We run brazing lines for flat heat exchangers on our customers' sites, and we build and repair our own equipment. I need a fenced robot cell that loads and strips the brazing fixtures, with robots that our own fitters can mend. Five transfers run side by side: from a loading table to the work positions, from stacks on carts to the same positions, two from there into bins, and one onto the furnace conveyor. Each repeats every 15 s over three shifts, and sets down within 1 mm. Robot ratings are 180 kg with gripper and 3,195 mm reach. The work always stays level. I also want a picture of every fixture before it reaches the furnace.

Fixtures are 680 x 410 x 130 mm, weigh 19 kg loaded, and travel in pairs at 1,130 mm above the floor. The conveyor belongs to the cell, and needs at least 12 m as a buffer. Everything has to fit in 15 x 11 m, under a crane at 5 m. The slab takes 15 t in all, and the site forklift lifts 1.5 t. Our grippers fit ISO 9409-1-125-6-M10 and need air and a signal lead. You get 400 V three-phase, 24 V and 6 bar through floor trunking; our electricians supply the control cabinets. Expect flux dust and 10 to 40 °C. Guard it to ISO 13857 and ISO 13855.

We'll build 20 cells a year. I'm aiming at 450,000 euros each, without cabinets and grippers. Few kinds of spare matter a lot to me, as the vans carry them.

The designer's answer:

**What full reach asks of a joint**

At full reach 180 kg hangs 2.845 m ahead of the shoulder: 180 x 9.81 x 2.845 = 5.0 kN m. My estimates for the links (link arm 255 kg, forearm 105, wrist 60) double that to about 10 kN m. The elbow sees about 3.8 kN m, the wrist 0.6.

**Decisions**

1. **Five equal arms, one per transfer.** The longest swing is 221°: 221 / 105 + 0.4 s of ramp = 2.5 s. Two swings and four vertical moves of about 1.1 s make 9.4 s. An arm serving two of the four long transfers would need over 15 s before gripping, so it fails. Adding the short one to another arm would leave under 2 s for all its gripping. Equal arms also give 100 sets a year and one set of spares.

2. **Five axes, with the flange held level.** A six-axis arm adds a forearm roll joint that level work never uses. A parallel-rod linkage keeps level too, but adds rods and bearings; here axis 5 has its own motor and follows axes 2 and 3. Reach is 350 + 1,350 cos 5° + 1,220 + 280 = 3,195 mm.

3. **A gas-charged counterbalance on axis 2.** Without it the shoulder needs about 10 kN m continuously, and its drive is rated for 6.0. A larger drive would be a third motor size. Oil acts on a 63 mm piston with a 36 mm rod (2,099 mm²). At full lean it reaches about 175 bar: 36.7 kN on a 185 mm lever, or 6.8 kN m. The drive keeps some 3 to 4 kN m.

4. **Two motor sizes and cycloidal reducers** (80 % efficiency):

| Axis | Needed | Rated at standstill / peak, N m |
|---|---|---|
| 1 | inertia of about 3,100 kg m² | 5,490 / 13,740 |
| 2 | 3,000 to 4,000 N m | 6,000 / 15,000 |
| 3 | 3,800 N m | 5,280 / 13,200 |
| 5 | 600 N m | 1,010 / 2,700 |
| 6 | inertia of the load | 760 / 2,020 |

   Axis 1 accelerates at 13,740 / 3,100 = 4.4 rad/s², before the rotor's share. The fastest motor turns 107 / 6 x 250 = 4,458 rpm, under its 4,500. Axes 1 and 6 need a hollow middle, so a spur stage comes before the reducer. There its play is divided by 56: 0.4 / 135 / 56 x 3,195 = 0.17 mm at full reach.

5. **Iron near the foot, aluminium beyond the elbow.** A kilogram at the flange costs axis 2 28 N m. Forearm and wrist are therefore A356; base, column and link arm are ductile iron. Welded boxes would need the same machining and many seams round the cable hollows. At 100 a year, sand castings suit the cost aim.

6. **Joints sized for the drive's peak.** Eight M12 screws hold the wrist: 8 x 60 kN x 0.15 x 0.055 m = 3.96 kN m against 2.7. The tool flange falls just short: five M10 screws hold 5 x 40 kN x 0.15 x 0.0625 m = 1.9 kN m against 2.0, so axis 6's peak has to be limited in its drive. The counterbalance's 60 mm rear pin sees 44.5 kN when the gas is compressed fast, 46 mm from its seat: 97 MPa. That pull lies 175 mm outside the middle of reducer 2's bearings, so they must take 7.8 kN m of tilt besides the arm's load. Reducer 1's need about 12 kN m static, and 25.6 at axis 2's peak (point 9).

7. **Cables up the middle.** An outside loop would have to wrap round ±185°. Instead, 1,030 mm of free harness twists through axis 1. It hangs about 670 mm below the foot, which a 900 mm pedestal allows. At axes 2, 3 and 5, harness and hose are clamped on both sides and free between. Gripper air and lead end in the hollow flange.

8. **A stop that travels.** A fixed stop cannot allow 370°. A lug on the column meets a sliding dog at 171.5° and carries it 15.5° to a pad, so the arm halts at 187°. The dog takes 13.74 / 0.283 = 48.6 kN from the drive. A stretched-out arm at full speed also brings 3,100 x 1.83² / 2 = 5.2 kJ, which needs 107 mm of travel at that force. The pad is 20 mm thick, so this stop has to be enlarged; the buffers of axes 2 and 3 need the same sum.

9. **Tube pedestals.** Five concrete blocks of this size weigh 1.03² x 0.9 x 2.4 x 5 = 11.5 t, and would break the slab limit. Welded 150 mm tube is about 0.5 t each. At axis 2's peak the arm tips it with 15 + 6.8 + 3.8 (11 kN, 350 mm ahead of the middle) = 25.6 kN m. On the 1.24 m diagonal one foot lifts with 20.6 kN, or 5.1 kN for each of its four M20 anchors.

10. **Rollers to the furnace, belts past the arms.** Rollers at 125 mm pitch keep at least five under a fixture; the framed station has four belt strands instead. Zones of up to six have one motor roller each, so pairs can queue; one long chain would move them all together. Five sections make 13,625 mm. The transfer line has five stations, four belt strands and lifting stops. Six air pushers centre the pairs on the conveyor.

11. **Guarding and pictures.** Mesh slots are 19 mm wide, which needs 120 mm to the hazard; the safety zones keep 300. Carts, table and conveyor pass five openings with light curtains. Four cameras look at the line and a fifth at the conveyor, from a frame 4.04 m high that the arms work under.

**How it is made**

- Castings: cored sand castings, drafted from their partings, with 4 mm of stock on machined faces.
- Gears: 16MnCr5, turned, hobbed and case-hardened.
- Pins and piston rod: 42CrMo4, turned and ground; the rod is chromed.
- Frames: sawn hollow section with laser-cut plate, welded and painted. Most are 60 x 60 x 3.
- Pedestal pads: faced, tapped and bored in one set-up after welding, so that the foot sits flat.
- Junction box: laser-cut, bent and welded sheet, with a board that reads the five resolvers.
- Bought: motors, reducers, bearings, seals, accumulators, rollers, belt strands, cylinders, mesh, curtains, cameras and castors.

**Order on site**

1. Set up the conveyor and its framed station, then the two far pedestals and arms, because the line will close off their backs.
2. For each arm: bolt down base and column; add link arm, counterbalance, forearm and wrist; lay the cables; fill the gears' oil; pump the counterbalance's oil to 110 bar with the link arm upright; set axes 1, 2, 3 and 5 with a 10 mm mastering pin, and axis 6 with a gauge.
3. Add the line, pushers, the three near arms, table, carts, camera frame and fence. The tall frame is welded where it stands.
4. For service, motors unscrew from outside. Axes 1 to 3 have a filler and a magnetic drain; the wrist is greased.

**Check against the brief**

- 180 kg: drives meet it by calculation, though at full speed, where the large motors give 17 N m continuously, axes 2 and 3 carry it stretched out only in short moves; bearing ratings to be confirmed, arm to be load-tested.
- 3,195 mm reach: met. Level work: met up to a forearm raised by 75°, where axis 5 ends.
- 15 s: about 9.4 s plus gripping; to be tested. Three shifts make 5,760 cycles a day; the life of reducers, bearings and harness isn't shown, and has to be worked out from their ratings.
- 1 mm: to be tested; the axis 1 spur stage uses 0.17 mm. Each arc minute of lost motion in its reducer adds 0.93 mm at full reach, so that has to be settled with the maker first.
- Picture before the furnace: met; the fifth camera hangs 2.2 m above the fixtures, at the place where every pair is set down. The fifth line station has no camera of its own.
- 1,130 mm height, fixture pairs: met. 12 m buffer: missed for loaded fixtures; the conveyor is 13.6 m long, but only about 8 m of it lies after the place where the robot sets them down. Another 4 m there would make the cell 17.6 m long, so this is a question to the buyer: a shorter buffer, more floor than 15 m, or pairs that also wait on the 5.6 m before that place, where the rollers would run backward and the last pair in would leave first?
- 15 x 11 m: met, 13.6 x 9.6 m. Under 5 m: met; the frame is 4.06 m with its cables, a raised arm about 4.4 m with its flange level and 4.75 m with the wrist turned up and bare. With a gripper on, the controller has to keep the flange level up there.
- 15 t: estimated at 13 t, to be weighed; grippers with their loads (up to 0.9 t), a full conveyor and any cabinets on the slab have to be counted in. 1.5 t lift: an arm is about 1.1 t, with fork tunnels in its base; to be weighed.
- Gripper flange and supplies: met. Air and lead reach the hollow flange without a rotary joint; whether they take axis 6's ±350° is to be tested.
- Dust and 10 to 40 °C: seals and wipers are fitted; to be tested.
- ISO 13857: met through the mesh. Reaching over the 2.17 m fence, or through the 120 mm gap under it, is missed: that asks for up to 600 and 850 mm, and the zones keep 300. The fence has to rise to 2.5 m, where 100 mm is enough, and a strip under it has to leave no more than 20 mm, which needs 120. Outside the fence the rollers' link belts run open within reach: missed, they need covers.
- ISO 13855: 850 mm allows (850 - 128) / 1,600 = 0.45 s to stop. A curtain cuts the drives, so axis 1 stops on its 55 N m brake, with 55 x 56 x 90 / 22 = 12,600 N m. Stretched out at full speed that takes 1.83 x 3,100 / 12,600 = 0.45 s, which leaves nothing for curtain and controls, so it is missed. Stretched out, it has to be held to 60°/s: 1.05 x 3,100 / 12,600 = 0.26 s leaves 0.19 s for curtain, controls and the brake's closing, and the long swings, made drawn in, keep their speed. This stop is to be measured, and so is axis 2's with the load going down. The height of the curtains is missed: their field starts 320 mm above the floor, where the standard allows 300, so they have to be mounted 20 mm lower. Reaching over them is missed at the two cart openings, which are open above 2.1 m: that takes 400 mm and leaves (850 - 400) / 1,600 = 0.28 s, so the curtains there have to reach up to 2.4 m, where it takes 100, less than the 128 above.
- 20 a year: castings and cut tube suit it.
- 450,000 euros: not costed; makers' prices have to settle it before release. Equal arms, two motor sizes, sand castings and common tube serve it. They also keep the spares few, though each arm has five sizes of reducer.

Trade-offs I accept: any curtain stops all five arms. If the counterbalance loses its gas, axis 2 is above its rated torque, though below its peak, and the arm must be parked. Axis 2's drive has to stop it once the current stays above the rated 24 A for a second; the brake then holds 55 x 250 = 13.8 kN m against the arm's 10. The harness can lean on pocket rims, so it needs a sleeve there, which isn't drawn yet.

**Guards and arms before release**

The model that follows doesn't yet have what I ask for above at the fence, the curtains, the link belts and axes 1, 2, 3 and 6. All of these hold up its release. The conveyor's length waits for the buyer's answer.

design.py (build123d, millimetres) builds the pieces and their assembly, and ends with product, the parts list, where each made piece names the folder of its shop programs. Part 1 of 5:

FILE: design.py
"""Handling cell of a brazing line: five palletising arms (180 kg, 3,195 mm) on pedestals, with their conveyors, carts and fence."""

import math
from bisect import bisect
from collections import namedtuple
from functools import cache
from itertools import accumulate, product as grid

from build123d import *


# ---------------------------------------------------------------- the arm's axes
# An arm's own frame has x forward and z up. Column, link arm, forearm and wrist are drawn
# lying on their side: y up, z along the joints' axes toward the arm's right.
SHOULDER = (350, 675)
LINK_LENGTH = 1350
FOREARM_LENGTH = 1220
WRIST_OUT, WRIST_DOWN = 280, 250
PAYLOAD = 180
RANGES = {1: (-185, 185), 2: (-50, 85), 3: (-90, 65), 5: (-150, 75), 6: (-350, 350)}
SPEEDS = {1: 105, 2: 107, 3: 114, 5: 173, 6: 242}
# Mastering: at these angles a ground 10 mm pin goes through the reamed eye of one link into the hole of the next.
# Axis 6 is set by a gauge with two such pins, in the flange's dowel hole and in the hole under the wrist
MASTER_AT, MASTER_HOLE, MASTER_EYE = {1: 0, 2: -45, 3: -85, 5: 0}, (10, 6), 16

# ---------------------------------------------------------------- shop practice
PITCH = {3: 0.5, 4: 0.7, 5: 0.8, 6: 1, 8: 1.25, 10: 1.5, 12: 1.75, 16: 2, 20: 2.5, 24: 3}
CLEAR = {3: 3.4, 4: 4.5, 5: 5.5, 6: 6.6, 8: 9, 10: 11, 12: 13.5, 16: 17.5, 20: 22, 24: 26}
COARSE = {8: 10}  # ISO 273 coarse, for holes that lie far apart
SPOT = {10: 18, 12: 26, 16: 28, 20: 34, 24: 48}
HEAD = {4: 7, 5: 8.5, 6: 10, 8: 13, 10: 16, 12: 18, 16: 24, 20: 30}
WASHER, WIDE_WASHERS = (24, 2.5), {8: (29, 3), 12: (48, 4)}  # captive and hardened: under M12 heads on aluminium, and on the ends of shafts
LEAD_IN = 1
DRAFT = math.tan(math.radians(1.5))
STOCK = 4  # on the machined faces of castings
CREASE = (7, 2, 4)  # of a casting: half its width, how far it stands out, and how deep it is rooted
TIGHT = 0.05  # on a ground diameter that is pressed or shrunk in
SNUG = 0.015  # on a keyed shaft or a bearing's seat, k6
WARM = 0.02  # on a motor shaft, whose pinion is warmed
PILOT_PLAY = 0.03  # of a motor or reducer in its seat, which is gauged and brought to size by the cutter's offset
SLIP = 0.02  # of a pin that is pushed in by hand
SEAL_SQUEEZE = 0.6  # on each diameter of a rod seal, and on the outside of a shaft seal
BEARING_PLAY = 0.03  # round an outer ring, which floats in its seat
RUN = 0.08  # off a running diameter

# ---------------------------------------------------------------- bought drive units
Motor = namedtuple("Motor", "flange plate body corner length cap cap_d pilot circle screw shaft shaft_length key torque peak kg")
LARGE = Motor(190, 18, 180, 96, 205, 50, 130, 180, 215, 12, 38, 80, 10, 30, 75, 26)
SMALL = Motor(126, 12, 110, 56, 210, 40, 84, 110, 130, 8, 24, 50, 8, 9, 24, 9)
RESOLVER_OHMS = complex(55, 85)  # input impedance of every motor's resolver at 7 V and 8 kHz
PILOT_HEIGHT = 4
SHAFT_SHOULDER, SHAFT_THREAD = 5, 28  # from the flange, and the depth of the centre thread
EFFICIENCY = 0.8

# Cycloidal reducers: z = 0 is the case's mounting face, the output looks toward +z
Reducer = namedtuple("Reducer", "flange_d flange spigot_d spigot body_d body face case_circle case_screw case_count out_circle out_screw out_count pilot ratio kg")
REDUCERS = {
    1: Reducer(472, 66, 420, 30, 400, 88, 101, 446, 12, 16, 290, 20, 8, 200, 56, 120),
    2: Reducer(390, 40, 325, 38, 325, 70, 80, 360, 16, 12, 236, 20, 10, 150, 250, 90),
    3: Reducer(310, 30, 255, 38, 255, 56, 65, 284, 12, 12, 184, 16, 10, 120, 220, 50),
    5: Reducer(210, 20, 170, 24, 170, 42, 50, 191, 10, 8, 110, 12, 8, 70, 141, 15),
    6: Reducer(222, 20, 180, 22, 176, 32, 40, 202, 8, 8, 125, 10, 6, 90, 33, 14),
}
OUTPUT_PILOT = 6
PLUG, PLUG_SEAT = 16, 30  # oil plugs M16x1.5
CASE_DRAINS = {1: (90, 46), 2: (270, 16)}  # angle and height of the port at the lowest place of the gear case
SEAT_ROOM = 2  # under a spigot
# Spur stage and cable tube of the two hollow axes, measured from the case's mounting face
Hollow = namedtuple("Hollow", "module wheel pinion width gear_at sleeve key bearing_d bearing seal_d seal tube tube_bore tube_top motor_at")
HOLLOWS = {1: Hollow(3, 90, 22, 30, 64, 130, 20, 165, 18, 130, 12, 105, 95, 150, 139), 6: Hollow(2, 80, 25, 18, 27, 75, 12, 95, 10, 75, 8, 60, 52, 90, 75)}
BACKLASH = 0.2
BEARING_SHOULDER = 4
TUBE_SEAT = 3  # the cable tube's pressed end is this much thicker


def centres(axis):
    stage = HOLLOWS[axis]
    return stage.module * (stage.wheel + stage.pinion) / 2


# ---------------------------------------------------------------- base
FOOT_SIZE, FOOT_THICK, FOOT_PAD, FOOT_WAIST = 830, 30, 225, 345
FOOT_BOLTS = [(sx * a, sy * b) for a, b in ((375, 260), (260, 375)) for sx in (1, -1) for sy in (1, -1)]
FOOT_SEAT = 27
FOOT_DOWEL, FOOT_DOWELS = (16, 40), [(side * 330, side * 330) for side in (1, -1)]
BASE_TOP, BASE_WALL, BASE_DECK = 235, 14, 36
BASE_CONE = [(350, 20), (336, 95), (240, 222), (185, 229)]
BASE_PAD_R = 178
FORK_X, FORK_Y, FORK_WIDE, FORK_TOP = 185, 335, 170, 180
FORK_WINDOW = (120, 64, 115)  # width, height, middle above the foot
BOX_Y, BOX_WIDE, BOX_BACK = -60, 260, -356
BOX_PAD = (220, 200)
BOX_WINDOW = (124, 80, 115)
EARTH_SCREW = (BOX_Y - 85, 120)  # a screw of its own for the protective conductor
BOX_SCREWS = [(BOX_Y + y, z) for y in (-85, 85) for z in (70, 170)] + [EARTH_SCREW]
BOX_LOW, BOX_HIGH, BOX_DEEP, BOX_SHALLOW, BOX_SHEET = 40, 290, 195, 85, 2.5
BOARD_OUTLINE, BOARD_THICK, BOARD_Z, BOARD_POST = [(-60, -40), (60, -40), (60, 40), (-60, 40)], 1.6, 228, 10
BOARD_SOCKETS, BOARD_INLET = [(21 * k, -30) for k in range(-2, 3)], (40, 28)
BOARD_HOLES = [(x, y) for x in (-55, 55) for y in (-35, 35)]
# Drag stop of axis 1: a lug under the reducer's case takes a dog along its slot in the base's tower, until that meets a pad at 187 degrees.
# The drive's 13,700 N m is 48 kN on the dog
STOP_R, DOG_MET, DOG_TRAVEL, DOG_PLAY = 283, 171.5, 15.5, 0.4
LUG_WIDE, LUG_REACH, LUG_THICK = 40, 305, 20
DOG_NOSE, SLOT_DEEP, STOP_PAD, STOP_COVER_THICK, TOWER_LOW = (28, 40, 56), 24, (42, 20, 23), 10, 60
Band = namedtuple("Band", "r wide half beyond corner")  # an arc about axis 1, behind it; its ends lie `beyond` the angles +-half
DOG_FOOT = Band(STOP_R, 46 - DOG_PLAY, 8, 0, 3)
DOG_SLOT = Band(STOP_R, DOG_FOOT.wide + DOG_PLAY, DOG_FOOT.half + DOG_TRAVEL, STOP_PAD[1], 10)
TOWER, TOWER_ROOM = Band(STOP_R, 100, DOG_SLOT.half, 50, 20), Band(STOP_R - 26, 100, DOG_SLOT.half, 26, 20)
TOWER_SCREWS = [polar(STOP_R + out, 180 + angle) for out in (-36, 36) for angle in (-24, -9, 9, 24)]
MASTER1_OUT, MASTER1_BOSS, MASTER1_EYE = 264, (165, 226), (346, 372)

# ---------------------------------------------------------------- rotating column
RING_R, RING_LOW, RING_THREAD = 240, BASE_TOP + REDUCERS[1].face, 28
MOTOR1_SEAT = RING_LOW + HOLLOWS[1].motor_at
DECK_LOW, DECK_TOP = RING_LOW + 102, MOTOR1_SEAT - 7
COLUMN_WALL = 16
RING_SHOULDER = [(RING_R, 408), (230, 424), (172, DECK_TOP - 2)]
CHEEK_R, CHEEK_FACE, MOTOR2_SEAT = 212, 60, -12
# Axes 1, 2 and 3 run in oil, each with a vented filler above and a magnetic drain plug below; the wrist's gears are packed with grease.
# Axis 1 is filled to the top face of its centre gear, 24 under the filler's seat, which leaves 0.7 l of air
RING_PLUG, CHEEK_PLUG, PLUG_WALL = (-24, 454, 166), (SHOULDER[0], SHOULDER[1] + 112, MOTOR2_SEAT), 34
SHOULDER_ROWS = [(-215, 352, 470, -80, 40, (4, 4), 0), (-140, 350, 575, -185, 50, (5, 4), 0), (-40, 348, 665, -245, 54, (6, 4), 0), (60, 350, 742, -255, 54, (6, 4), 0),
                 (160, 368, 815, -250, 54, (6, 4.5), 0), (255, 412, 870, -240, 54, (6, 5), 0), (338, 463, 887, -230, 54, (6, 5), 0), (562, 463, 887, -230, 54, (6, 5), 0)]
FLANK = (450, 222, 16)  # the left flank: at this height, this far out, leaning in by this angle
TAIL_PIVOT = (-460, 610)
TAIL_ROWS = [(-548, 522, 698, -98, 122, 6, 0), (-450, 520, 698, -100, 124, 6, 0), (-340, 455, 692, -120, 130, 6, 0), (-200, 395, 692, -126, 132, 6, 0),
             (-50, 372, 706, -126, 132, 6, 0), (60, 380, 716, -118, 130, 6, 0), (135, 400, 716, -100, 120, 6, 0)]
TAIL_BOSS_R, TAIL_FACE, TAIL_HOLE = 62, 204, 85
TAIL_ROOM, SHOULDER_ROOM_REAR = [(*TAIL_PIVOT, 70), (-410, 554, 22), (-410, 656, 22)], -118  # the cored hollows
COLUMN_WINDOW = (20, 512, 34)  # cable way in the right wall
# The shoulder bracket stands out from a recess in the right wall, and holds conduit and harness close to axis 2
SHOULDER_CORNER, SHOULDER_WIDE, SHOULDER_FOOT, SHOULDER_BEND = (110, 480, 114), 50, 100, 18
SHOULDER_SCREWS, SHOULDER_CLAMP, SHOULDER_HOLDER = (50, 82), 160, 330  # from its corner: up the foot, and out along the leg
SHOULDER_CLAMP_TURN = 30  # it aims the harness outward, past the counterbalance's ears
SHOULDER_RECESS = (SHOULDER_WIDE + 0.4, SHOULDER_FOOT + 24, 18)  # width, length, and its depth at most
TUB = (-372, 78, -114, 114, 60)  # rear, front, left, right, corner radius
MOTOR2_WINDOW = [(350, 675, 150), (288, 588, 108)]
# Each buffer stands in the milled cradle of a cast abutment, which takes the blow (70 kN, 150 MPa); its stud only keeps it there.
BUFFER2_R, BUFFER2_ANGLES, BUFFER2_PAD = 245, (-8, 153), 54
ABUTMENT = (24, 30, 54)  # radius, and how far behind the buffer its two ends lie

# ---------------------------------------------------------------- link arm (x along it, y to the rear)
LINK_PARTING, LINK_WALL = 205, 15
LINK_FACES = {2: CHEEK_FACE + REDUCERS[2].face, 3: 180}
LINK_ROWS = [(-185, -185, 185, 150, 226, (4, 5), LINK_PARTING), (10, -185, 185, 150, 240, (4, 5), LINK_PARTING), (140, -180, 180, 156, 325, (4, 6), LINK_PARTING),
             (280, -160, 160, 182, 374, (4, 9), LINK_PARTING), (480, -134, 134, 186, 386, (4, 9), LINK_PARTING), (780, -118, 118, 188, 376, (4, 9), LINK_PARTING),
             (1080, -124, 124, 188, 346, (4, 9), LINK_PARTING), (1340, -152, 152, 188, 318, (4, 9), LINK_PARTING), (1502, -152, 152, 188, 318, (4, 9), LINK_PARTING)]
LINK_PADS = {2: 158, 3: 122}
LINK_POCKETS = {2: 152, 3: 116}
LINK_FLANGES = {2: 36, 3: 30}
LINK_PIN = (25, 195)
LUG_ENDS = {2: 76, 3: 128}
# The stop lugs take the drive's peak torque and the arm's weight. A gusset or a foot, which passes over the buffers, spreads that into the wall
LUG_RADII, LUG3_STRETCH = {2: 27, 3: 23}, 20
LUG2_GUSSET = ((111, 7, 16), (190, 70, 20))  # tip and root: height, spread to each side, radius
LUG3_FOOT = ((173, -2), (191, 16))  # tip and root: height, growth of the lug's outline
EAR_R, EAR_SPAN, EAR_SLOT = 52, (168, 335), (219, 281)
EAR_SWEEP = [(-150, 235, 85), (*LINK_PIN, EAR_R + 6), (150, 262, 75), (0, 300, 40)]  # the gap between the ears, in which the rod eye swings
LINK_PLUG = (870, 0, 36)
LINK_CREASES = ((330, 1180), 292)  # along the edges, and round the root
LINK_HOLDERS, LINK_HOLDER_TURNS = [(520, 0, 392), (1000, 0, 364)], (15, 0)  # the lower one looks toward the shoulder's loop
LINK_CLAMPS = [(x, 0, LINK_FACES[axis] + LINK_FLANGES[axis]) for axis, x in ((2, REDUCERS[2].out_circle / 2), (3, LINK_LENGTH - REDUCERS[3].out_circle / 2))]  # between two screws of each hub

# ---------------------------------------------------------------- forearm
FORE_PARTING, FORE_WALL = 98, 11
FORE_FACE, MOTOR3_SEAT, TIP_FACE = LINK_FACES[3] - REDUCERS[3].face, -60, 80
FORE_ROWS = [(-166, -164, 164, -52, 109, (6, 8), FORE_PARTING), (15, -164, 164, -52, 109, (6, 8), FORE_PARTING), (290, -143, 143, -22, 110, (5, 8), FORE_PARTING),
             (575, -125, 125, 18, 120, (4, 7), FORE_PARTING), (850, -108, 108, 56, 144, (4, 7), FORE_PARTING), (1070, -102, 102, 82, 166, (4, 7), FORE_PARTING),
             (1210, -105, 105, 86, 172, (4, 7), FORE_PARTING), (1325, -105, 105, 86, 172, (4, 7), FORE_PARTING)]
FORE_HEEL = [(-182, 108, 38), (-178, 52, 40), (-40, 92, 58)]
FORE_LOBE = [(188, -30, 34), (222, 100, 26), (100, 20, 80)]
BUFFER3_R, BUFFER3_ANGLES = 190, (164, 351)
MASTER3_LOW, MASTER5_FLOOR = 86, 89
TIP_PAD_R, TIP_POCKET_R, TIP_FLANGE = 80, 72, 26
# Eight screws at 60 kN hold 3,960 N m by friction, against the drive's 2,700; their washers press on the casting with 195 MPa.
TIP_DOWEL, TIP_DOWELS = (10, 30), [(0, side * REDUCERS[5].out_circle / 2) for side in (1, -1)]
TIP_SLOT, TIP_SLOT_DEEP = (TIP_DOWEL[0] + RUN, 12, 4.5), 17  # the pilot centres the wrist, so each dowel stands in a radial slot
FORE_WINDOW = (350, 0, 38)  # cable way on the right side
FORE_CREASES = ((400, 1030), 1060)  # along the edges, and round the neck
FORE_PLUGS = [(140, 70, -30), (122, -96, -30)]  # filler and drain of the elbow's gear chamber
ELBOW_SCREWS = [(222, 78), (222, 108)]
FORE_RING, BRACKET_PAD = 330, (170, 270, 56, 140)  # the faces that are milled for the reducer and the bracket
ELBOW_HOLDER, ELBOW_CLAMP, ELBOW_TURN = (222, 268), (222, 180), -45  # both are turned up to meet the loops
FORE_HOLDERS = [(470, 96, 124), (900, 76, 156)]
TIP_CLAMP = (FOREARM_LENGTH - 50, 0, TIP_FACE + TIP_FLANGE)  # between two screws of the tip

# ---------------------------------------------------------------- wrist
WRIST_FACE, MOTOR5_SEAT = TIP_FACE - REDUCERS[5].face, -70
DRUM_LOW = REDUCERS[6].face + 20 - WRIST_DOWN
DRUM_TOP = DRUM_LOW + HOLLOWS[6].motor_at
DRUM_R, DRUM_STEP, MOTOR6_ANGLE = 116, 232, 60
PINION6_ROOM = [(60, SMALL.shaft_length + 6), (20, SMALL.shaft_length + 14)]  # diameter and depth, for the pinion and for its screw
MOTOR6_AT = (WRIST_OUT + centres(6) * math.cos(math.radians(MOTOR6_ANGLE)), -centres(6) * math.sin(math.radians(MOTOR6_ANGLE)))
WRIST_RINGS = [(108, -14), (98, -40), (83, MOTOR5_SEAT)]
WRIST_NECK = [(0, 0, 90), (186, -151, 32)]
MASTER5_EYE, MASTER6_OUT = (-8, 26), 124
WRIST_SCREWS = [(352, 52), (378, 28)]
WRIST_CLAMP = (210, DRUM_TOP, 0)
LOOP_AT = (530, -110)
FLANGE_D, FLANGE_THICK, FLANGE_RECESS = 160, 20, 80  # ISO 9409-1-125-6-M10
BRACKET_SHEET = 12
HOLDER_REACH, HOLDER_RING, HOSE_D = 62, (84, 58, 40), 54
CLAMP_REACH, CLAMP_RING, CLAMP_POST, CLAMP_STUD = 34, (44, 32, 20), 16, 12  # of the harness
CLAMP_SEAT, CLAMP_THREAD = 24, (8, 14)
BUFFER, BUFFER_STUD, HOLDER_STUD = (50, 55), (16, 24), 12
CRADLE = BUFFER[0] + RUN

# ---------------------------------------------------------------- counterbalance (x along the rod)
# Oil in front of the piston works against 1.5 l of nitrogen, precharged to 100 bar; it is filled to 110 bar with the link arm upright.
# At the full 237 mm of stroke it stands at 176 bar (212 when drawn fast), pulls with 37 kN, and takes 6,800 N m off axis 2,
# whose drive is then left with 3,900 N m at most, loaded or empty.
BALANCE_Z = sum(EAR_SLOT) / 2
ROD_PIN_AT = (SHOULDER[0] - LINK_PIN[1], SHOULDER[1] + LINK_PIN[0])
BALANCE_LENGTH = math.dist(TAIL_PIVOT, ROD_PIN_AT)
BORE, BARREL_D, ROD_D, ROD_THREAD = 63, 75, 36, (30, 2, 36)
BARREL_SPAN, BARREL_FLANGE, BARREL_CIRCLE = (75, 380), (118, 20), 97
PISTON, ROD_LENGTH, EYE_SHANK = 40, 448, 85
REAR_EYE, ROD_EYE = (68, 90, 70), (40, 50, 50)  # radius, width, bore
# The rear pin has no step (97 MPa at 44.5 kN). It is pressed into the column on the bench; one cap keeps it in its seat, another keeps the eye on it.
REAR_PIN, REAR_PIN_SEAT, REAR_PIN_CORE, PIN_THREAD = 60, 80, 40, (16, 32)
PIN_CAP_D, PIN_CAP_THICK, TAIL_INSIDE = 76, 8, 104
FRONT_PIN, EAR_SEAT, PIN_TIP = 40, EAR_SPAN[1] - 2, 188  # it is pushed through both ears, and its flange screwed to the outer one
PIN_FLANGE, PIN_CIRCLE, PIN_PULLER = (84, 8), 66, (12, 20)
HEAD_THICK, HEAD_HALF, HEAD_WIDE, ACCUMULATOR_Y = 76, 122, 90, 102
HEAD_RECESS, HEAD_CHAMBER, OIL_WAY, ACCUMULATOR_THREAD = 6, (54, 36), 29, 20
BARREL_SPIGOT = 3.6
# No steel rubs on steel: the piston runs on two guide rings, and the rod in a bronze bush, which also shuts the rod seal's groove.
METAL_GAP = 0.4  # on the diameter, round the piston and round the rod
PISTON_SEAL, GUIDE_RING, GUIDE_RINGS_AT = (52, 4.2), (60, 9.7), (8, 32)  # grooves (floor, width); the seal's is that of ISO 7425-1
ROD_BUSH, ROD_SEAL, ROD_WIPER = (50, 20), (46, 8), (46, 7)  # their seats: diameter, length
BARREL_VENT, PLUG_THREAD = (4, 12), 12  # the vent's size and place behind the piston

# ---------------------------------------------------------------- helpers
UP, DOWN = (0, 0, 1), (0, 0, -1)
ON_FLOOR = (Align.CENTER, Align.CENTER, Align.MIN)


def polar(r, angle, at=(0, 0)):
    return (at[0] + r * math.cos(math.radians(angle)), at[1] + r * math.sin(math.radians(angle)))


def ring_of(circle, count, at=(0, 0), start=None):
    """Places on a bolt circle; the first lies half a step off the x axis."""
    return [polar(circle / 2, (180 / count if start is None else start) + 360 * k / count, at) for k in range(count)]


def lathe_body(profile, at=(0, 0, 0), way=UP):
    """The solid that an (r, z) outline sweeps about z."""
    face = Face(Wire.make_polygon([(r, 0, z) for r, z in profile]))
    return Solid.revolve(face, 360, Axis.Z).moved(Plane(at, z_dir=way).location)


def rod(d, z0, z1, at=(0, 0)):
    return Solid.make_cylinder(d / 2, abs(z1 - z0), Plane((*at, min(z0, z1))))


def block(x0, x1, y0, y1, z0, z1):
    return Solid.make_box(x1 - x0, y1 - y0, z1 - z0, Plane((x0, y0, z0)))


def bore(at, out, d, depth, lead=0, above=0):
    """A hole whose mouth is at `at` and looks toward `out`."""
    mouth = [(d / 2, -lead), (d / 2 + lead, 0)] if lead else [(d / 2, 0)]
    return lathe_body([(0, -depth), (d / 2, -depth), *mouth, *([(d / 2 + lead, above)] if above else []), (0, above)], at, out)


def pilot_r(d):
    """The radius of a pilot that slides into a milled bore d."""
    return (d - PILOT_PLAY) / 2


def tap_drill(d, pitch=None):
    return round(d - (pitch or PITCH[d]) + 0.01, 1)


def tapped(at, out, d, depth, pitch=None):
    """A blind thread, drilled two pitches deeper."""
    core, low = tap_drill(d, pitch) / 2, -depth - 2 * (pitch or PITCH[d])
    return lathe_body([(0, low), (core, low), (core, -depth), (d / 2, -depth), (d / 2, 0), (0, 0)], at, out)


def spot_faced(at, out, screw, depth, above=8):
    """A clearance hole under a spot face at `at`."""
    r, spot = CLEAR[screw] / 2, SPOT[screw] / 2
    return lathe_body([(0, -depth), (r, -depth), (r, 0), (spot, 0), (spot, above), (0, above)], at, out)


def clamp_seat(at, out=UP):
    """The spot face and the thread for a harness clamp."""
    return [bore(at, -Vector(out), CLAMP_SEAT, 8), tapped(at, out, *CLAMP_THREAD)]


def thread_depth(screw):
    return 2 * screw + 2


def belt_points(circles):
    """Where a belt round these circles (x, y, r; counter-clockwise) meets, rounds and leaves each."""
    leave = [math.atan2(b[1] - a[1], b[0] - a[0]) - math.acos((a[2] - b[2]) / math.dist(a[:2], b[:2])) for a, b in zip(circles, circles[1:] + circles[:1])]
    arcs = [(c, leave[k - 1], (leave[k] - leave[k - 1]) % math.tau) for k, c in enumerate(circles)]
    return [[polar(c[2], math.degrees(start + sweep * f), c[:2]) for f in (0, 0.5, 1)] for c, start, sweep in arcs]


def belt(circles, z=0, grow=0):
    """The outline of that belt at height z."""
    if len(circles) == 1:
        return Wire.make_circle(circles[0][2] + grow, Plane((*circles[0][:2], z)))
    arcs = [[(*p, z) for p in arc] for arc in belt_points([(x, y, r + grow) for x, y, r in circles])]
    return Wire([e for a, b in zip(arcs, arcs[1:] + arcs[:1]) for e in (Edge.make_three_point_arc(*a), Edge.make_line(a[2], b[0]))])


def prism(circles, z0, z1, grow=0):
    return Solid.extrude(Face(belt(circles, z0, grow)), (0, 0, z1 - z0))


def boss(circles, z0, z1, parting, grow=0):
    """A cast boss from z0 to z1 that narrows away from the parting."""
    levels = [z0, parting, z1] if z0 < parting < z1 else [z0, z1]
    widest = min(abs(z - parting) for z in levels)
    return Solid.make_loft([belt(circles, z, grow - DRAFT * (abs(z - parting) - widest)) for z in levels], ruled=True)


def corners(x0, x1, y0, y1, r):
    return [(x0 + r, y0 + r, r), (x1 - r, y0 + r, r), (x1 - r, y1 - r, r), (x0 + r, y1 - r, r)]


def band(sizes, z=0, grow=0):
    """The outline of a Band at height z."""
    radii, corner = [sizes.r + side * (sizes.wide / 2 + grow) for side in (1, -1)], sizes.corner + grow
    outer, inner = ([(*polar(r, 180 + k * (sizes.half + math.degrees(math.asin((sizes.beyond + grow) / r)))), z) for k in (-1, 0, 1)] for r in radii)
    face = Face(Wire([Edge.make_three_point_arc(*outer), Edge.make_line(outer[2], inner[2]), Edge.make_three_point_arc(*inner[::-1]), Edge.make_line(inner[0], outer[0])]))
    return (face.fillet_2d(corner, face.vertices()) if corner > 0 else face).outer_wire()


def upright(shape):
    """Lays a shape drawn about z so that its z is y of a piece that lies on its side."""
    return shape.rotate(Axis.X, -90)


def cut(*tools):
    add(list(tools), mode=Mode.SUBTRACT)


# ---------------------------------------------------------------- sculpted bodies
def section(x, y0, y1, z0, z1, n, mid, slope):
    y, half, edges = (y0 + y1) / 2, (y1 - y0) / 2, []
    for high, power in zip((z1 - mid, z0 - mid), n):
        lean = min(slope * abs(high), 0.6 * half)
        turns = [k * math.pi / 400 for k in range(401)]
        rise = [abs(math.sin(t)) ** (2 / power) if 0 < k < 400 else 0 for k, t in enumerate(turns)]
        fine = [(y + (half - lean * r) * math.copysign(abs(math.cos(t)) ** (2 / power), math.cos(t)), mid + high * r) for t, r in zip(turns, rise)]
        run = [0, *accumulate(math.dist(a, b) for a, b in zip(fine, fine[1:]))]
        spots = [(bisect(run, s := run[-1] * k / 12) - 1, s) for k in range(1, 12)]
        inner = [[a + (b - a) * (s - run[i]) / (run[i + 1] - run[i]) for a, b in zip(fine[i], fine[i + 1])] for i, s in spots]
        ways = [Vector(0, -lean, way * high).normalized() * (run[-1] / 12) for way in (1, -1)]
        edges.append(Edge.make_spline([Vector(x, *p) for p in (fine[0], *inner, fine[-1])], ways, parameters=list(range(13)), scale=False))
    return Wire(edges)


def rounded(row, depth, how):
    """Rows that close an end over depth: a "dome", or a "barrel" about z."""
    x, y0, y1, z0, z1, n, mid = row
    y, out = (y0 + y1) / 2, []
    for f in (0.12, 0.2, 0.3, 0.4, 0.5, 0.6, 0.7, 0.8, 0.87, 0.93, 0.97, 0.99, 1):
        fz = f if how == "dome" else 1 - (1 - f) ** 4 * 1.3
        out.append((x + depth * (1 - math.sqrt(1 - f * f)), y + (y0 - y) * f, y + (y1 - y) * f, mid + (z0 - mid) * fz, mid + (z1 - mid) * fz, n, mid))
    return out


def even(rows):
    """Rows at even steps, on curves that pass through the given ones and never overshoot them."""
    flat = [(*r[:5], *(r[5] if isinstance(r[5], tuple) else (r[5], r[5])), r[6]) for r in rows]
    steps = [math.hypot(b[0] - a[0], max(abs(v - u) for u, v in zip(a[1:5], b[1:5]))) for a, b in zip(flat, flat[1:])]
    rates = [[(v - u) / h for u, v in zip(a, b)] for a, b, h in zip(flat, flat[1:], steps)]
    slopes = [rates[0], *([2 * p * q / (p + q) if p * q > 0 else 0 for p, q in zip(a, b)] for a, b in zip(rates, rates[1:])), rates[-1]]
    out, count = [], min(max(round(sum(steps) / 35), 12), 44)
    for i in range(count):
        s, k = i * sum(steps) / (count - 1), 0
        while k < len(steps) - 1 and s > steps[k]:
            s, k = s - steps[k], k + 1
        t, h = s / steps[k], steps[k]
        r = [(1 + 2 * t) * (1 - t) ** 2 * a + t * (1 - t) ** 2 * h * p + t * t * (3 - 2 * t) * b + t * t * (t - 1) * h * q for a, b, p, q in zip(flat[k], flat[k + 1], slopes[k], slopes[k + 1])]
        out.append((*r[:5], (r[5], r[6]), r[7]))
    return out


def sculpt(rows, start=None, end=None):
    """A smooth solid along x through rows (x, y0, y1, z0, z1, n, mid), drafted from mid; start and end are (depth, how)."""
    rows = (rounded(rows[0], *start) if start else rows[:1]) + rows[1:-1] + (rounded(rows[-1], -end[0], end[1])[::-1] if end else rows[-1:])
    rows = even(rows)
    near = [(rows[max(k - 1, 0)], rows[min(k + 1, len(rows) - 1)]) for k in range(len(rows))]
    steep = [min(math.hypot(1, max(abs(b[1] - a[1]), abs(b[2] - a[2])) / (b[0] - a[0])), 4) for a, b in near]
    return Solid.make_loft([section(*r, DRAFT * s) for r, s in zip(rows, steep)])


def row_at(rows, x):
    rows = even(rows)
    k = bisect([row[0] for row in rows], x)
    a, b = rows[k - 1], rows[k]
    return (*(u + (v - u) * (x - a[0]) / (b[0] - a[0]) for u, v in zip(a[:5], b[:5])), *a[5:])


def long_crease(rows, x0, x1):
    """A low ridge along both edges of a sculpted body, on its parting."""
    stations, (wide, proud, sunk) = [row_at(rows, x0 + (x1 - x0) * k / 8) for k in range(9)], CREASE

    def outline(z, grow):
        ends = [-grow, *[0] * 7, grow]
        near, far = ([Vector(row[0] + end, row[side] + way * grow, row[6] + z) for row, end in zip(stations, ends)] for side, way in ((1, -1), (2, 1)))
        return Wire([Edge.make_spline(near), Edge.make_line(near[-1], far[-1]), Edge.make_spline(far[::-1]), Edge.make_line(far[0], near[0])])

    return Solid.make_loft([outline(-wide, -sunk), outline(0, proud), outline(wide, -sunk)], ruled=True)


def cross_crease(rows, x):
    """A low ridge round a sculpted body."""
    wide, proud, sunk = CREASE
    grown = lambda x, y0, y1, z0, z1, n, mid, grow: section(x, y0 - grow, y1 + grow, z0 - grow, z1 + grow, n, mid, DRAFT)
    return Solid.make_loft([grown(*row_at(rows, x + along), grow) for along, grow in ((-2 * wide, -sunk), (0, proud), (2 * wide, -sunk))], ruled=True)


def inside(rows, wall, n):
    """The rows of the room that a wall leaves in a sculpted body."""
    return [(x, y0 + wall, y1 - wall, z0 + wall, z1 - wall, n, (z0 + z1) / 2) for x, y0, y1, z0, z1, _, _ in rows]


# ================================================================ the arm's castings
# Each has an outside (with stock on the faces that are machined), a cored room, and its machining.
def motor_screws(motor, at=(0, 0), turn=0):
    return ring_of(motor.circle, 4, at, 45 + turn)


def case_screws(axis, at=(0, 0), turn=0):
    unit = REDUCERS[axis]
    return ring_of(unit.case_circle, unit.case_count, at, 180 / unit.case_count + turn)


def output_screws(axis, at=(0, 0)):
    return ring_of(REDUCERS[axis].out_circle, REDUCERS[axis].out_count, at)


def fork_outline(x):
    return corners(x - FORK_WIDE / 2, x + FORK_WIDE / 2, -FORK_Y, FORK_Y, 30)


def foot_pads():
    far, near = FOOT_SIZE / 2, FOOT_SIZE / 2 - FOOT_PAD
    return [corners(*sorted((sx * near, sx * far)), *sorted((sy * near, sy * far)), 35) for sx in (1, -1) for sy in (1, -1)]


@cache
def base_outside():
    with BuildPart() as part:
        add(boss(corners(-FOOT_WAIST, FOOT_WAIST, -FOOT_WAIST, FOOT_WAIST, 40), -STOCK, FOOT_THICK - 6, -STOCK, 12))
        add([boss(pad, -STOCK, FOOT_THICK, -STOCK) for pad in foot_pads()])
        add(lathe_body([(0, BASE_CONE[0][1]), *BASE_CONE, (0, BASE_CONE[-1][1])]))
        add(boss([(0, 0, BASE_PAD_R)], 210, BASE_TOP + STOCK, 0))
        for x in (-FORK_X, FORK_X):  # fork-lift tunnels with rounded shoulders
            tunnel = boss(fork_outline(x), 15, FORK_TOP, 0)
            add(tunnel.fillet(16, tunnel.edges().group_by(Axis.Z)[-1]))
        for angle in range(45, 360, 90):  # ribs down to the feet
            add(Solid.make_loft([belt([(*polar(300, angle), r), (*polar(reach, angle), r)], z) for reach, r, z in ((510, 14, 20), (385, 11, 150))], ruled=True))
        add(boss(corners(BOX_BACK - 7, -230, BOX_Y - BOX_PAD[0] / 2, BOX_Y + BOX_PAD[0] / 2, 6), -STOCK, BOX_PAD[1], 0))
        add(Solid.make_loft([band(TOWER, z, DRAFT * (BASE_TOP - z)) for z in (TOWER_LOW, BASE_TOP + STOCK)], ruled=True))
        add(boss([(*MASTER_EYES[1], MASTER_EYE)], *MASTER1_BOSS, 0))
    return part.part


@cache
def base_room():
    low, roof = -40, BASE_TOP - BASE_DECK - 3
    (r0, _), (r1, z1), (r2, z2) = BASE_CONE[:3]
    pilot = REDUCERS[1].pilot / 2 - STOCK
    with BuildPart() as part:
        add(lathe_body([(0, low), (r0 - 30, low), (r0 - 22, 20), (r1 - BASE_WALL, z1 - 5), (r2 + 2, roof), (pilot, roof), (pilot - 1.5, BASE_TOP + 30), (0, BASE_TOP + 30)]))
        add([boss(fork_outline(x), FOOT_THICK + 10, FORK_TOP - BASE_WALL, 0, -BASE_WALL) for x in (-FORK_X, FORK_X)])
        add(prism(corners(BOX_BACK + 18, -200, BOX_Y - 66, BOX_Y + 66, 12), 50, BOX_PAD[1] - 22))
        extrude(Face(band(TOWER_ROOM, TOWER_LOW)), BASE_TOP - SLOT_DEEP - 20 - TOWER_LOW, dir=UP)
        for x, side in grid((-FORK_X, FORK_X), (1, -1)):
            add(prism(window(*FORK_WINDOW[:2]), -26, 8).moved(Plane((x, side * FORK_Y, FORK_WINDOW[2]), (1, 0, 0), (0, side, 0)).location))
        add(prism(window(*BOX_WINDOW[:2]), -22, 12).moved(Plane((BOX_BACK, BOX_Y, BOX_WINDOW[2]), (0, 1, 0), (-1, 0, 0)).location))
    return part.part


def window(width, height, r=12):
    return corners(-width / 2, width / 2, -height / 2, height / 2, r)


def make_base():
    with BuildPart() as part:
        add(base_outside())
        cut(base_room())
        cut(block(-500, 500, -500, 500, -20, 0), rod(400, BASE_TOP, BASE_TOP + 10), block(-400, BOX_BACK, -180, 60, FOOT_THICK, 220))
        cut(bore((0, 0, BASE_TOP), UP, REDUCERS[1].pilot, 45, LEAD_IN))
        cut(*[spot_faced((*p, BASE_TOP - BASE_DECK), DOWN, REDUCERS[1].out_screw, BASE_DECK) for p in output_screws(1)])
        cut(*[spot_faced((*p, FOOT_SEAT), UP, 24, FOOT_SEAT) for p in FOOT_BOLTS])
        cut(*[tapped((BOX_BACK, y, z), (-1, 0, 0), 8, 16) for y, z in BOX_SCREWS])
        cut(*[bore((*p, 0), DOWN, FOOT_DOWEL[0] + SLIP, FOOT_DOWEL[1] / 2) for p in FOOT_DOWELS], bore((*MASTER_EYES[1], MASTER1_BOSS[1]), UP, *MASTER_HOLE))
        # tower of the drag stop
        extrude(Face(band(TOWER, BASE_TOP, 4)), 2 * STOCK, dir=UP, mode=Mode.SUBTRACT)
        extrude(Face(band(DOG_SLOT, BASE_TOP)), SLOT_DEEP, dir=DOWN, mode=Mode.SUBTRACT)
        cut(*[tapped((*p, BASE_TOP), UP, 8, 18) for p in TOWER_SCREWS])
    return part.part


def flank(wall=0):
    """The plane of the column's left flank, its normal pointing in."""
    height, out, lean = FLANK
    normal = Vector(0, -math.sin(math.radians(lean)), math.cos(math.radians(lean)))
    return Plane(Vector(0, height, -out) + normal * wall, (1, 0, 0), normal)


def buffer_places(axis):
    return [polar(BUFFER2_R, a, SHOULDER) for a in BUFFER2_ANGLES] if axis == 2 else [polar(BUFFER3_R, a) for a in BUFFER3_ANGLES]


def abutments(axis):
    """The outlines of the blocks behind an axis's two buffers."""
    r, centre, angles, ways = (BUFFER2_R, SHOULDER, BUFFER2_ANGLES, (-1, 1)) if axis == 2 else (BUFFER3_R + 2, (0, 0), BUFFER3_ANGLES, (-1, 1))
    return [[(*polar(r, angle + way * math.degrees(behind / r), centre), ABUTMENT[0]) for behind in ABUTMENT[1:]] for angle, way in zip(angles, ways)]


MASTER_EYES = {1: polar(MASTER1_OUT, MASTER_AT[1] - 90), 2: polar(BUFFER2_R, 90 - MASTER_AT[2], SHOULDER), 3: polar(BUFFER3_R, 270 + MASTER_AT[3]), 5: polar(124, 180 + MASTER_AT[5])}


def master_eye(axis, centre=(0, 0)):
    """The outline of the lug that carries an axis's mastering eye."""
    eye_at = Vector(MASTER_EYES[axis])
    root = eye_at + (Vector(centre) - eye_at).normalized() * 45
    return [(eye_at.X, eye_at.Y, MASTER_EYE), (root.X, root.Y, MASTER_EYE + 6)]


def drafted_slab(y0, y1, reach=400):
    """Lies between y0 and y1 at the parting, and narrows to both sides of it."""
    lean = reach * math.tan(math.radians(1.05))
    outline = [(y0, 0), (y0 + lean, -reach), (y1 - lean, -reach), (y1, 0), (y1 - lean, reach), (y0 + lean, reach)]
    return Solid.extrude(Face(Wire.make_polygon([(-700, y, z) for y, z in outline])), (1400, 0, 0))


@cache
def column_outside():
    with BuildPart() as ring:
        add(upright(lathe_body([(0, 300), (RING_R, 300), *RING_SHOULDER, (0, RING_SHOULDER[-1][1])])))
        add(drafted_slab(RING_LOW - 6, 600), mode=Mode.INTERSECT)
    with BuildPart() as part:
        add(sculpt(SHOULDER_ROWS, (45, "dome"), (CHEEK_R, "barrel")))
        split(bisect_by=flank())
        add(sculpt(TAIL_ROWS, (88, "barrel"), (60, "barrel")))
        add(ring.part)
        add(boss([(*SHOULDER, REDUCERS[2].flange_d / 2 + 8)], -10, CHEEK_FACE + STOCK, 0))
        for place, outline, way in zip(buffer_places(2), abutments(2), (1, -1)):
            root = (Vector(outline[0][:2]) + Vector(SHOULDER)) / 2
            add(boss([(*place, 28), (root.X, root.Y, 40), (*outline[1][:2], 28)][::way], 0, BUFFER2_PAD + 2, 0))
            add(boss(outline, BUFFER2_PAD, BUFFER2_PAD + BUFFER[1], 0))
        add(boss(master_eye(2, SHOULDER), 0, BUFFER2_PAD - 4, 0))
        add(boss(corners(-MASTER_EYE, MASTER_EYE, *MASTER1_EYE, 5), RING_R - 10, MASTER1_OUT + MASTER_EYE, 0))
        add(boss([(*TAIL_PIVOT, TAIL_BOSS_R + 6)], -106, TAIL_FACE + STOCK, 0))
    return part.part


def tub_outline():
    rear, front, left, right, r = TUB
    return [(rear + r - 4, 0, r), (rear + r, r - right, r), (front - r, r - right, r), (front - r + 4, 0, r), (front - r, -left - r, r), (rear + r, -left - r, r)]


@cache
def column_prints():
    """The parts of the column's cores that reach out into the mould."""
    with BuildPart() as tub:
        add(upright(prism(tub_outline(), DECK_TOP, 860)))
        add(drafted_slab(300, 840), mode=Mode.INTERSECT)
        split(bisect_by=Plane((-284, DECK_TOP, 0), z_dir=(0.45, 1, 0)))
        cut(upright(rod(LARGE.flange + 2, DECK_TOP - 1, MOTOR1_SEAT + 3, (-centres(1), 0))), *[upright(rod(30, DECK_TOP - 1, MOTOR1_SEAT + 3, p)) for p in motor_screws(LARGE, (-centres(1), 0))])
    with BuildPart() as gear_case:
        add(upright(lathe_body([(0, 250), (unit_seat(1), 250), (unit_seat(1), DECK_LOW - 20), (178, DECK_LOW), (0, DECK_LOW)])))
        add(drafted_slab(270, 600), mode=Mode.INTERSECT)
    return [tub.part, gear_case.part, boss(MOTOR2_WINDOW, -270, -60, 0), boss([(*SHOULDER, unit_seat(2))], 20, CHEEK_FACE + 40, 0), boss([(*TAIL_PIVOT, TAIL_HOLE / 2)], -150, 0, 0),
            boss([COLUMN_WINDOW], 90, 170, 90), boss([(*TAIL_PIVOT, REAR_PIN_CORE / 2)], 90, TAIL_FACE, 90), boss([(*TAIL_PIVOT, REAR_PIN / 2 - 2)], TAIL_FACE - REAR_PIN_SEAT + 3, TAIL_FACE + 40, 90)]


def unit_seat(axis):
    return REDUCERS[axis].spigot_d / 2 - STOCK

@cache
def column_room():
    with BuildPart() as part:
        add(sculpt([(x - 20 * (x > 500), y0 + 20, y1 - 20, z0 + COLUMN_WALL, 60, 4, -40) for x, y0, y1, z0, *_ in SHOULDER_ROWS[1:]], None, (CHEEK_R - 20, "barrel")))
        split(bisect_by=flank(COLUMN_WALL))
        add(prism([(SHOULDER_ROOM_REAR, DECK_TOP + 6, 10), (160, 408, 10), (600, 408, 10), (600, 900, 10), (SHOULDER_ROOM_REAR, 900, 10)], -300, 34), mode=Mode.INTERSECT)
        cut(upright(lathe_body([(0, 300), (RING_R - 8, 300), (RING_R - 8, 416), (168, DECK_TOP - 4), (0, DECK_TOP - 4)])), upright(prism(tub_outline(), 400, MOTOR1_SEAT + 10, -6)))
        cut(rod(REDUCERS[2].flange_d + 8, 8, 70, SHOULDER), rod(LARGE.circle + 40, MOTOR2_SEAT - STOCK, 70, SHOULDER), rod(44, 14, 70, buffer_places(2)[1]))
        add(column_prints())
        add(boss(TAIL_ROOM, -80, TAIL_INSIDE, 0))
        add(upright(prism([(-centres(1), 28, 52), (-centres(1), -28, 52)], RING_LOW + 52, DECK_LOW + 6)))
        add([upright(rod(HOLLOWS[1].tube + 8, DECK_LOW - 5, DECK_TOP + 2)), rod(LARGE.pilot - 2 * STOCK, -70, 30, SHOULDER)])
    return part.part


def behind_bearing(axis, at):
    """The relief that keeps the shoulder off the gear bearing's inner ring, and the seal's seat."""
    stage = HOLLOWS[axis]
    return [bore(at, (0, -1, 0), stage.bearing_d - 2 * BEARING_SHOULDER, 1), bore(at, (0, -1, 0), stage.seal_d, stage.seal + 1)]


def shoulder_recess(grow=0):
    """The outline of the floor of the shoulder bracket's recess."""
    (x, y, z), (wide, long, _) = SHOULDER_CORNER, SHOULDER_RECESS
    return belt([(x + u, y + SHOULDER_FOOT / 2 + v, r) for u, v, r in window(wide, long)], z, grow)


def shoulder_screws():
    x, y, z = SHOULDER_CORNER
    return [(x, y + up, z) for up in SHOULDER_SCREWS]


def make_column():
    stage, motor1, below, above = HOLLOWS[1], (-centres(1), 0), (0, -1, 0), (0, 1, 0)
    bearing_top = RING_LOW + stage.gear_at + stage.width + 4 + stage.bearing
    with BuildPart() as part:
        add(column_outside())
        cut(column_room())
        # axis 1: reducer seat, centre gear's bearing, seal, motor
        cut(block(-300, 300, 300, RING_LOW, -300, 300), bore((0, RING_LOW, 0), below, REDUCERS[1].spigot_d, REDUCERS[1].spigot + SEAT_ROOM, LEAD_IN))
        cut(*[tapped((x, RING_LOW, -y), below, 12, RING_THREAD) for x, y in case_screws(1)])
        cut(bore((0, DECK_LOW, 0), below, stage.bearing_d + BEARING_PLAY, bearing_top - DECK_LOW, 0, 2), *behind_bearing(1, (0, bearing_top, 0)))
        cut(upright(rod(LARGE.flange + 6, MOTOR1_SEAT, MOTOR1_SEAT + 4, motor1)), *[upright(rod(34, MOTOR1_SEAT, MOTOR1_SEAT + 4, p)) for p in motor_screws(LARGE, motor1)])
        cut(bore((motor1[0], MOTOR1_SEAT, 0), above, LARGE.pilot, PILOT_HEIGHT + 1), upright(rod(78, DECK_LOW, MOTOR1_SEAT, motor1)))
        cut(*[tapped((x, MOTOR1_SEAT, -y), above, 12, 22) for x, y in motor_screws(LARGE, motor1)])
        # axis 2: reducer seat on the right, motor on the left
        cut(rod(REDUCERS[2].flange_d + 24, CHEEK_FACE, CHEEK_FACE + 6, SHOULDER), *[rod(CRADLE, BUFFER2_PAD, BUFFER2_PAD + BUFFER[1], p) for p in buffer_places(2)])
        cut(bore((*SHOULDER, CHEEK_FACE), UP, REDUCERS[2].spigot_d, REDUCERS[2].spigot + SEAT_ROOM, LEAD_IN))
        cut(*[tapped((*p, CHEEK_FACE), UP, 16, thread_depth(16)) for p in case_screws(2, SHOULDER)], *[tapped((*p, BUFFER2_PAD), UP, BUFFER_STUD[0], BUFFER_STUD[1] + 2) for p in buffer_places(2)])
        cut(rod(LARGE.circle + 44, MOTOR2_SEAT - 8, MOTOR2_SEAT, SHOULDER), rod(LARGE.pilot, MOTOR2_SEAT, 30, SHOULDER))
        cut(*[tapped((*p, MOTOR2_SEAT), DOWN, 12, 20) for p in motor_screws(LARGE, SHOULDER)])
        # oil plugs
        cut(bore(CHEEK_PLUG, DOWN, PLUG, PLUG_WALL), bore(RING_PLUG, above, PLUG, PLUG_WALL), bore(RING_PLUG, below, PLUG_SEAT, 14))
        # mastering eyes
        cut(upright(rod(MASTER_HOLE[0], *MASTER1_EYE, MASTER_EYES[1])), rod(MASTER_HOLE[0], 0, BUFFER2_PAD, MASTER_EYES[2]))
        # the counterbalance's pin
        cut(rod(160, TAIL_FACE, TAIL_FACE + 10, TAIL_PIVOT), bore((*TAIL_PIVOT, TAIL_FACE), UP, REAR_PIN, REAR_PIN_SEAT, LEAD_IN))
        # the shoulder bracket
        extrude(Face(shoulder_recess()), SHOULDER_RECESS[2], dir=UP, mode=Mode.SUBTRACT)
        cut(*[tapped(p, UP, 8, 18) for p in shoulder_screws()])
    return part.part


def link_hub(axis):
    return (0, 0) if axis == 2 else (LINK_LENGTH, 0)


def link_lugs():
    """The lugs that meet the buffers: the shoulder's with its gusset, the elbow's with its foot."""
    outlines = {2: [(BUFFER2_R, 0, LUG_RADII[2])], 3: [(LINK_LENGTH - BUFFER3_R - back, 0, LUG_RADII[3]) for back in (0, LUG3_STRETCH)]}
    gusset = Solid.make_loft([belt([(BUFFER2_R, side * spread, r) for side in (-1, 1)], z) for z, spread, r in LUG2_GUSSET], ruled=True)
    foot = Solid.make_loft([belt(outlines[3], z, grow) for z, grow in LUG3_FOOT], ruled=True)
    return [*(boss(outlines[axis], LUG_ENDS[axis], LINK_PARTING - 6, LINK_PARTING) for axis in (2, 3)), gusset, foot]


@cache
def link_outside():
    with BuildPart() as part:
        add(sculpt(LINK_ROWS, (185, "barrel"), (152, "barrel")))
        add([long_crease(LINK_ROWS, *LINK_CREASES[0]), cross_crease(LINK_ROWS, LINK_CREASES[1])])
        add([boss([(*link_hub(axis), LINK_PADS[axis] + 2)], LINK_FACES[axis] - STOCK, LINK_PARTING - 6, LINK_PARTING) for axis in (2, 3)])
        add(boss([(*LINK_PIN, EAR_R), (225, 112, 40)], *EAR_SPAN, LINK_PARTING))
        add(link_lugs())
        add([boss([(x, y, 24)], z - 30, z + 3, LINK_PARTING) for x, y, z in LINK_HOLDERS])
    return part.part


@cache
def link_prints():
    prints = [boss([(*link_hub(axis), LINK_POCKETS[axis])], LINK_FACES[axis] + LINK_FLANGES[axis] + 2, 420, 0, 0) for axis in (2, 3)]
    prints += [boss([(*link_hub(axis), REDUCERS[axis].pilot / 2 - STOCK)], LINK_FACES[axis] - 40, 240, 240) for axis in (2, 3)]
    return prints + [boss([(*LINK_PLUG[:2], LINK_PLUG[2] / 2)], 150, 240, 195)]


@cache
def ear_slot():
    return prism(EAR_SWEEP, *EAR_SLOT)


@cache
def link_room():
    rows = [(70, -130, 130, 181, 266, 4, 224), *inside(LINK_ROWS[2:7], LINK_WALL + 2, (3.4, 5)), (1290, -120, 120, 214, 304, 3.4, 259)]
    rows[1] = (140, -154, 154, 181, 305, 4, 243)
    with BuildPart() as part:
        add(sculpt(rows))
        add(link_prints())
        cut(*[boss([(x, y, 24)], z - 36, z, 420) for x, y, z in LINK_HOLDERS])
    return part.part


def make_link_arm():
    with BuildPart() as part:
        add(link_outside())
        cut(link_room(), ear_slot())
        for axis in (2, 3):
            face, unit, hub = LINK_FACES[axis], REDUCERS[axis], link_hub(axis)
            cut(rod(2 * LINK_PADS[axis] + 8, face - 8, face, hub), bore((*hub, face), DOWN, unit.pilot, LINK_FLANGES[axis] + 4, LEAD_IN))
            cut(*[spot_faced((*p, face + LINK_FLANGES[axis]), UP, unit.out_screw, LINK_FLANGES[axis]) for p in output_screws(axis, hub)])
        cut(rod(FRONT_PIN - 0.6, LINK_FACES[2], BALANCE_Z, LINK_PIN), bore((*LINK_PIN, EAR_SEAT), UP, FRONT_PIN, EAR_SEAT - PIN_TIP + 2, LEAD_IN))
        cut(rod(PIN_FLANGE[0] + 4, EAR_SEAT, EAR_SEAT + 40, LINK_PIN), *[tapped((LINK_PIN[0] + x, LINK_PIN[1], EAR_SEAT), UP, 8, 18) for x, _ in PIN_SCREWS])
        cut(bore((BUFFER2_R, 0, LUG_ENDS[2]), DOWN, *MASTER_HOLE), bore((LINK_LENGTH - BUFFER3_R, 0, LUG_ENDS[3]), DOWN, *MASTER_HOLE))
        cut(*[tool for x, y, z in LINK_HOLDERS for tool in (rod(50, z, z + 5, (x, y)), tapped((x, y, z), UP, 12, 20))])
        cut(*[tool for p in LINK_CLAMPS for tool in clamp_seat(p)])
    return part.part


TIP = (FOREARM_LENGTH, 0)


@cache
def forearm_outside():
    with BuildPart() as part:
        add(sculpt(FORE_ROWS, (166, "barrel"), (105, "barrel")))
        add([long_crease(FORE_ROWS, *FORE_CREASES[0]), cross_crease(FORE_ROWS, FORE_CREASES[1])])
        add(boss([(0, 0, 158)], FORE_PARTING + 2, FORE_FACE + STOCK, FORE_PARTING))
        add([boss(FORE_HEEL, -30, FORE_FACE + STOCK, FORE_PARTING), boss(FORE_LOBE, FORE_PARTING + 2, FORE_FACE + STOCK, FORE_PARTING)])
        add([boss([(0, 0, 131)], MOTOR3_SEAT - STOCK, -30, FORE_PARTING), boss([(*TIP, TIP_PAD_R + 1)], TIP_FACE - STOCK, FORE_PARTING - 2, FORE_PARTING)])
        add([boss([(x, y, 22)], FORE_PARTING + 2, z + 3, FORE_PARTING) for x, y, z in FORE_HOLDERS])
        add([boss(outline, FORE_FACE, FORE_FACE + BUFFER[1], FORE_PARTING) for outline in abutments(3)])
        add(boss(master_eye(3), MASTER3_LOW, FORE_FACE - 1, FORE_PARTING))
    return part.part


@cache
def forearm_prints():
    return [boss([(0, 0, LARGE.pilot / 2 - STOCK)], MOTOR3_SEAT - 40, 0, FORE_PARTING), boss([(0, 0, unit_seat(3))], 70, FORE_FACE + 40, 70),
            boss([FORE_WINDOW], 60, 160, 60), boss([(*TIP, TIP_POCKET_R + 2)], TIP_FACE + TIP_FLANGE + 2, 215, 0), boss([(*TIP, REDUCERS[5].pilot / 2 - STOCK)], 45, 120, 120)]


@cache
def forearm_rooms():
    """The gear chamber at the elbow, and the hollow of the beam."""
    prints = forearm_prints()
    rows = [(172, -132, 132, -24, 94, 4, 35), *inside(FORE_ROWS[2:6], FORE_WALL + 1, (3.4, 4.5)), (1175, -52, 52, 111, 156, 3, 134)]
    with BuildPart() as chamber:
        add(lathe_body([(0, -26), (120, -26), (144, -4), (144, 68), (122, 80), (0, 80)]))
        add([boss(FORE_HEEL, -14, 75, FORE_PARTING, -14), boss(corners(40, 158, -136, 136, 30), -8, 75, FORE_PARTING)])
        add(prints[:2])
    with BuildPart() as beam:
        add(sculpt(rows))
        add(prints[2:])
        cut(*[boss([(x, y, 22)], z - 32, z, 420) for x, y, z in FORE_HOLDERS], boss([(222, 60, 18), (222, 100, 18)], 84, 120, 420), boss([(*buffer_places(3)[1], 20)], 77, 120, 420))
    return [chamber.part, beam.part]


def dowel_slot(y, grow=0):
    """The outline of the floor of a dowel's slot."""
    return belt([(FOREARM_LENGTH + u, y + v, r) for u, v, r in window(*TIP_SLOT)], TIP_FACE + TIP_SLOT_DEEP, grow)


def make_forearm():
    with BuildPart() as part:
        add(forearm_outside())
        cut(*forearm_rooms())
        cut(rod(FORE_RING, FORE_FACE, FORE_FACE + 8), prism(corners(*BRACKET_PAD, 10), FORE_FACE, FORE_FACE + 8))
        cut(*[rod(CRADLE, FORE_FACE, FORE_FACE + BUFFER[1], p) for p in buffer_places(3)])
        cut(rod(MASTER_HOLE[0], MASTER3_LOW, FORE_FACE, MASTER_EYES[3]), rod(MASTER_HOLE[0], TIP_FACE, MASTER5_FLOOR, (FOREARM_LENGTH + MASTER_EYES[5][0], 0)))
        cut(bore((0, 0, FORE_FACE), UP, REDUCERS[3].spigot_d, REDUCERS[3].spigot + 8, LEAD_IN))
        cut(*[tapped((*p, FORE_FACE), UP, 12, thread_depth(12)) for p in case_screws(3)], *[tapped((*p, FORE_FACE), UP, 8, 18) for p in ELBOW_SCREWS])
        cut(*[tapped((*p, FORE_FACE), UP, BUFFER_STUD[0], BUFFER_STUD[1] + 2) for p in buffer_places(3)])
        cut(rod(280, MOTOR3_SEAT - 8, MOTOR3_SEAT), bore((0, 0, MOTOR3_SEAT), DOWN, LARGE.pilot, 36, LEAD_IN), *[tapped((*p, MOTOR3_SEAT), DOWN, 12, 24) for p in motor_screws(LARGE)])
        cut(rod(2 * TIP_PAD_R + 8, TIP_FACE - 8, TIP_FACE, TIP), bore((*TIP, TIP_FACE), DOWN, REDUCERS[5].pilot, TIP_FLANGE + 4, LEAD_IN))
        cut(*[spot_faced((*p, TIP_FACE + TIP_FLANGE), UP, 12, TIP_FLANGE) for p in output_screws(5, TIP)])
        for _, y in TIP_DOWELS:
            extrude(Face(dowel_slot(y)), TIP_SLOT_DEEP, dir=DOWN, mode=Mode.SUBTRACT)
        cut(*[tool for x, y, z in FORE_PLUGS for tool in (rod(PLUG_SEAT, z - 20, z, (x, y)), rod(PLUG, z, 0, (x, y)))])
        cut(*[tool for x, y, z in FORE_HOLDERS for tool in (rod(50, z, z + 5, (x, y)), tapped((x, y, z), UP, 12, 20))])
        cut(*clamp_seat(TIP_CLAMP))
    return part.part


DRUM = [(WRIST_OUT, 0, DRUM_R), (WRIST_OUT + 62, 0, 76), (MOTOR6_AT[0], -MOTOR6_AT[1], 80)]


@cache
def wrist_outside():
    with BuildPart() as part:
        add(upright(prism(DRUM, DRUM_LOW - 10, DRUM_TOP + 10)))
        add(drafted_slab(DRUM_LOW - 6, DRUM_TOP + 6), mode=Mode.INTERSECT)
        add(boss(WRIST_NECK, -32, 10, 0))
        add(boss(master_eye(5), *MASTER5_EYE, 0))
        for k, (r, z) in enumerate(WRIST_RINGS):
            add(boss([(0, 0, r)], z - STOCK * (k == 2), WRIST_FACE + STOCK if k == 0 else -5, 0))
    return part.part


@cache
def wrist_prints():
    with BuildPart() as drum:
        add(upright(lathe_body([(0, DRUM_LOW - 50), (unit_seat(6), DRUM_LOW - 50), (unit_seat(6), DRUM_TOP - 26), (HOLLOWS[6].tube / 2 + 3, DRUM_TOP - 26),
                                (HOLLOWS[6].tube / 2 + 3, DRUM_TOP + 45), (0, DRUM_TOP + 45)], (WRIST_OUT, 0, 0))))
        add(drafted_slab(DRUM_LOW - 40, DRUM_TOP + 35), mode=Mode.INTERSECT)
        add(upright(prism([(WRIST_OUT, 0, 70), (WRIST_OUT + 62, 0, 44), (MOTOR6_AT[0], -MOTOR6_AT[1], 60)], DRUM_LOW + 28, DRUM_TOP - 24)))
    return [drum.part, boss([(0, 0, unit_seat(5))], -22, WRIST_FACE + 40, -22), boss([(0, 0, SMALL.pilot / 2 - STOCK)], MOTOR5_SEAT - 40, -10, 0)]
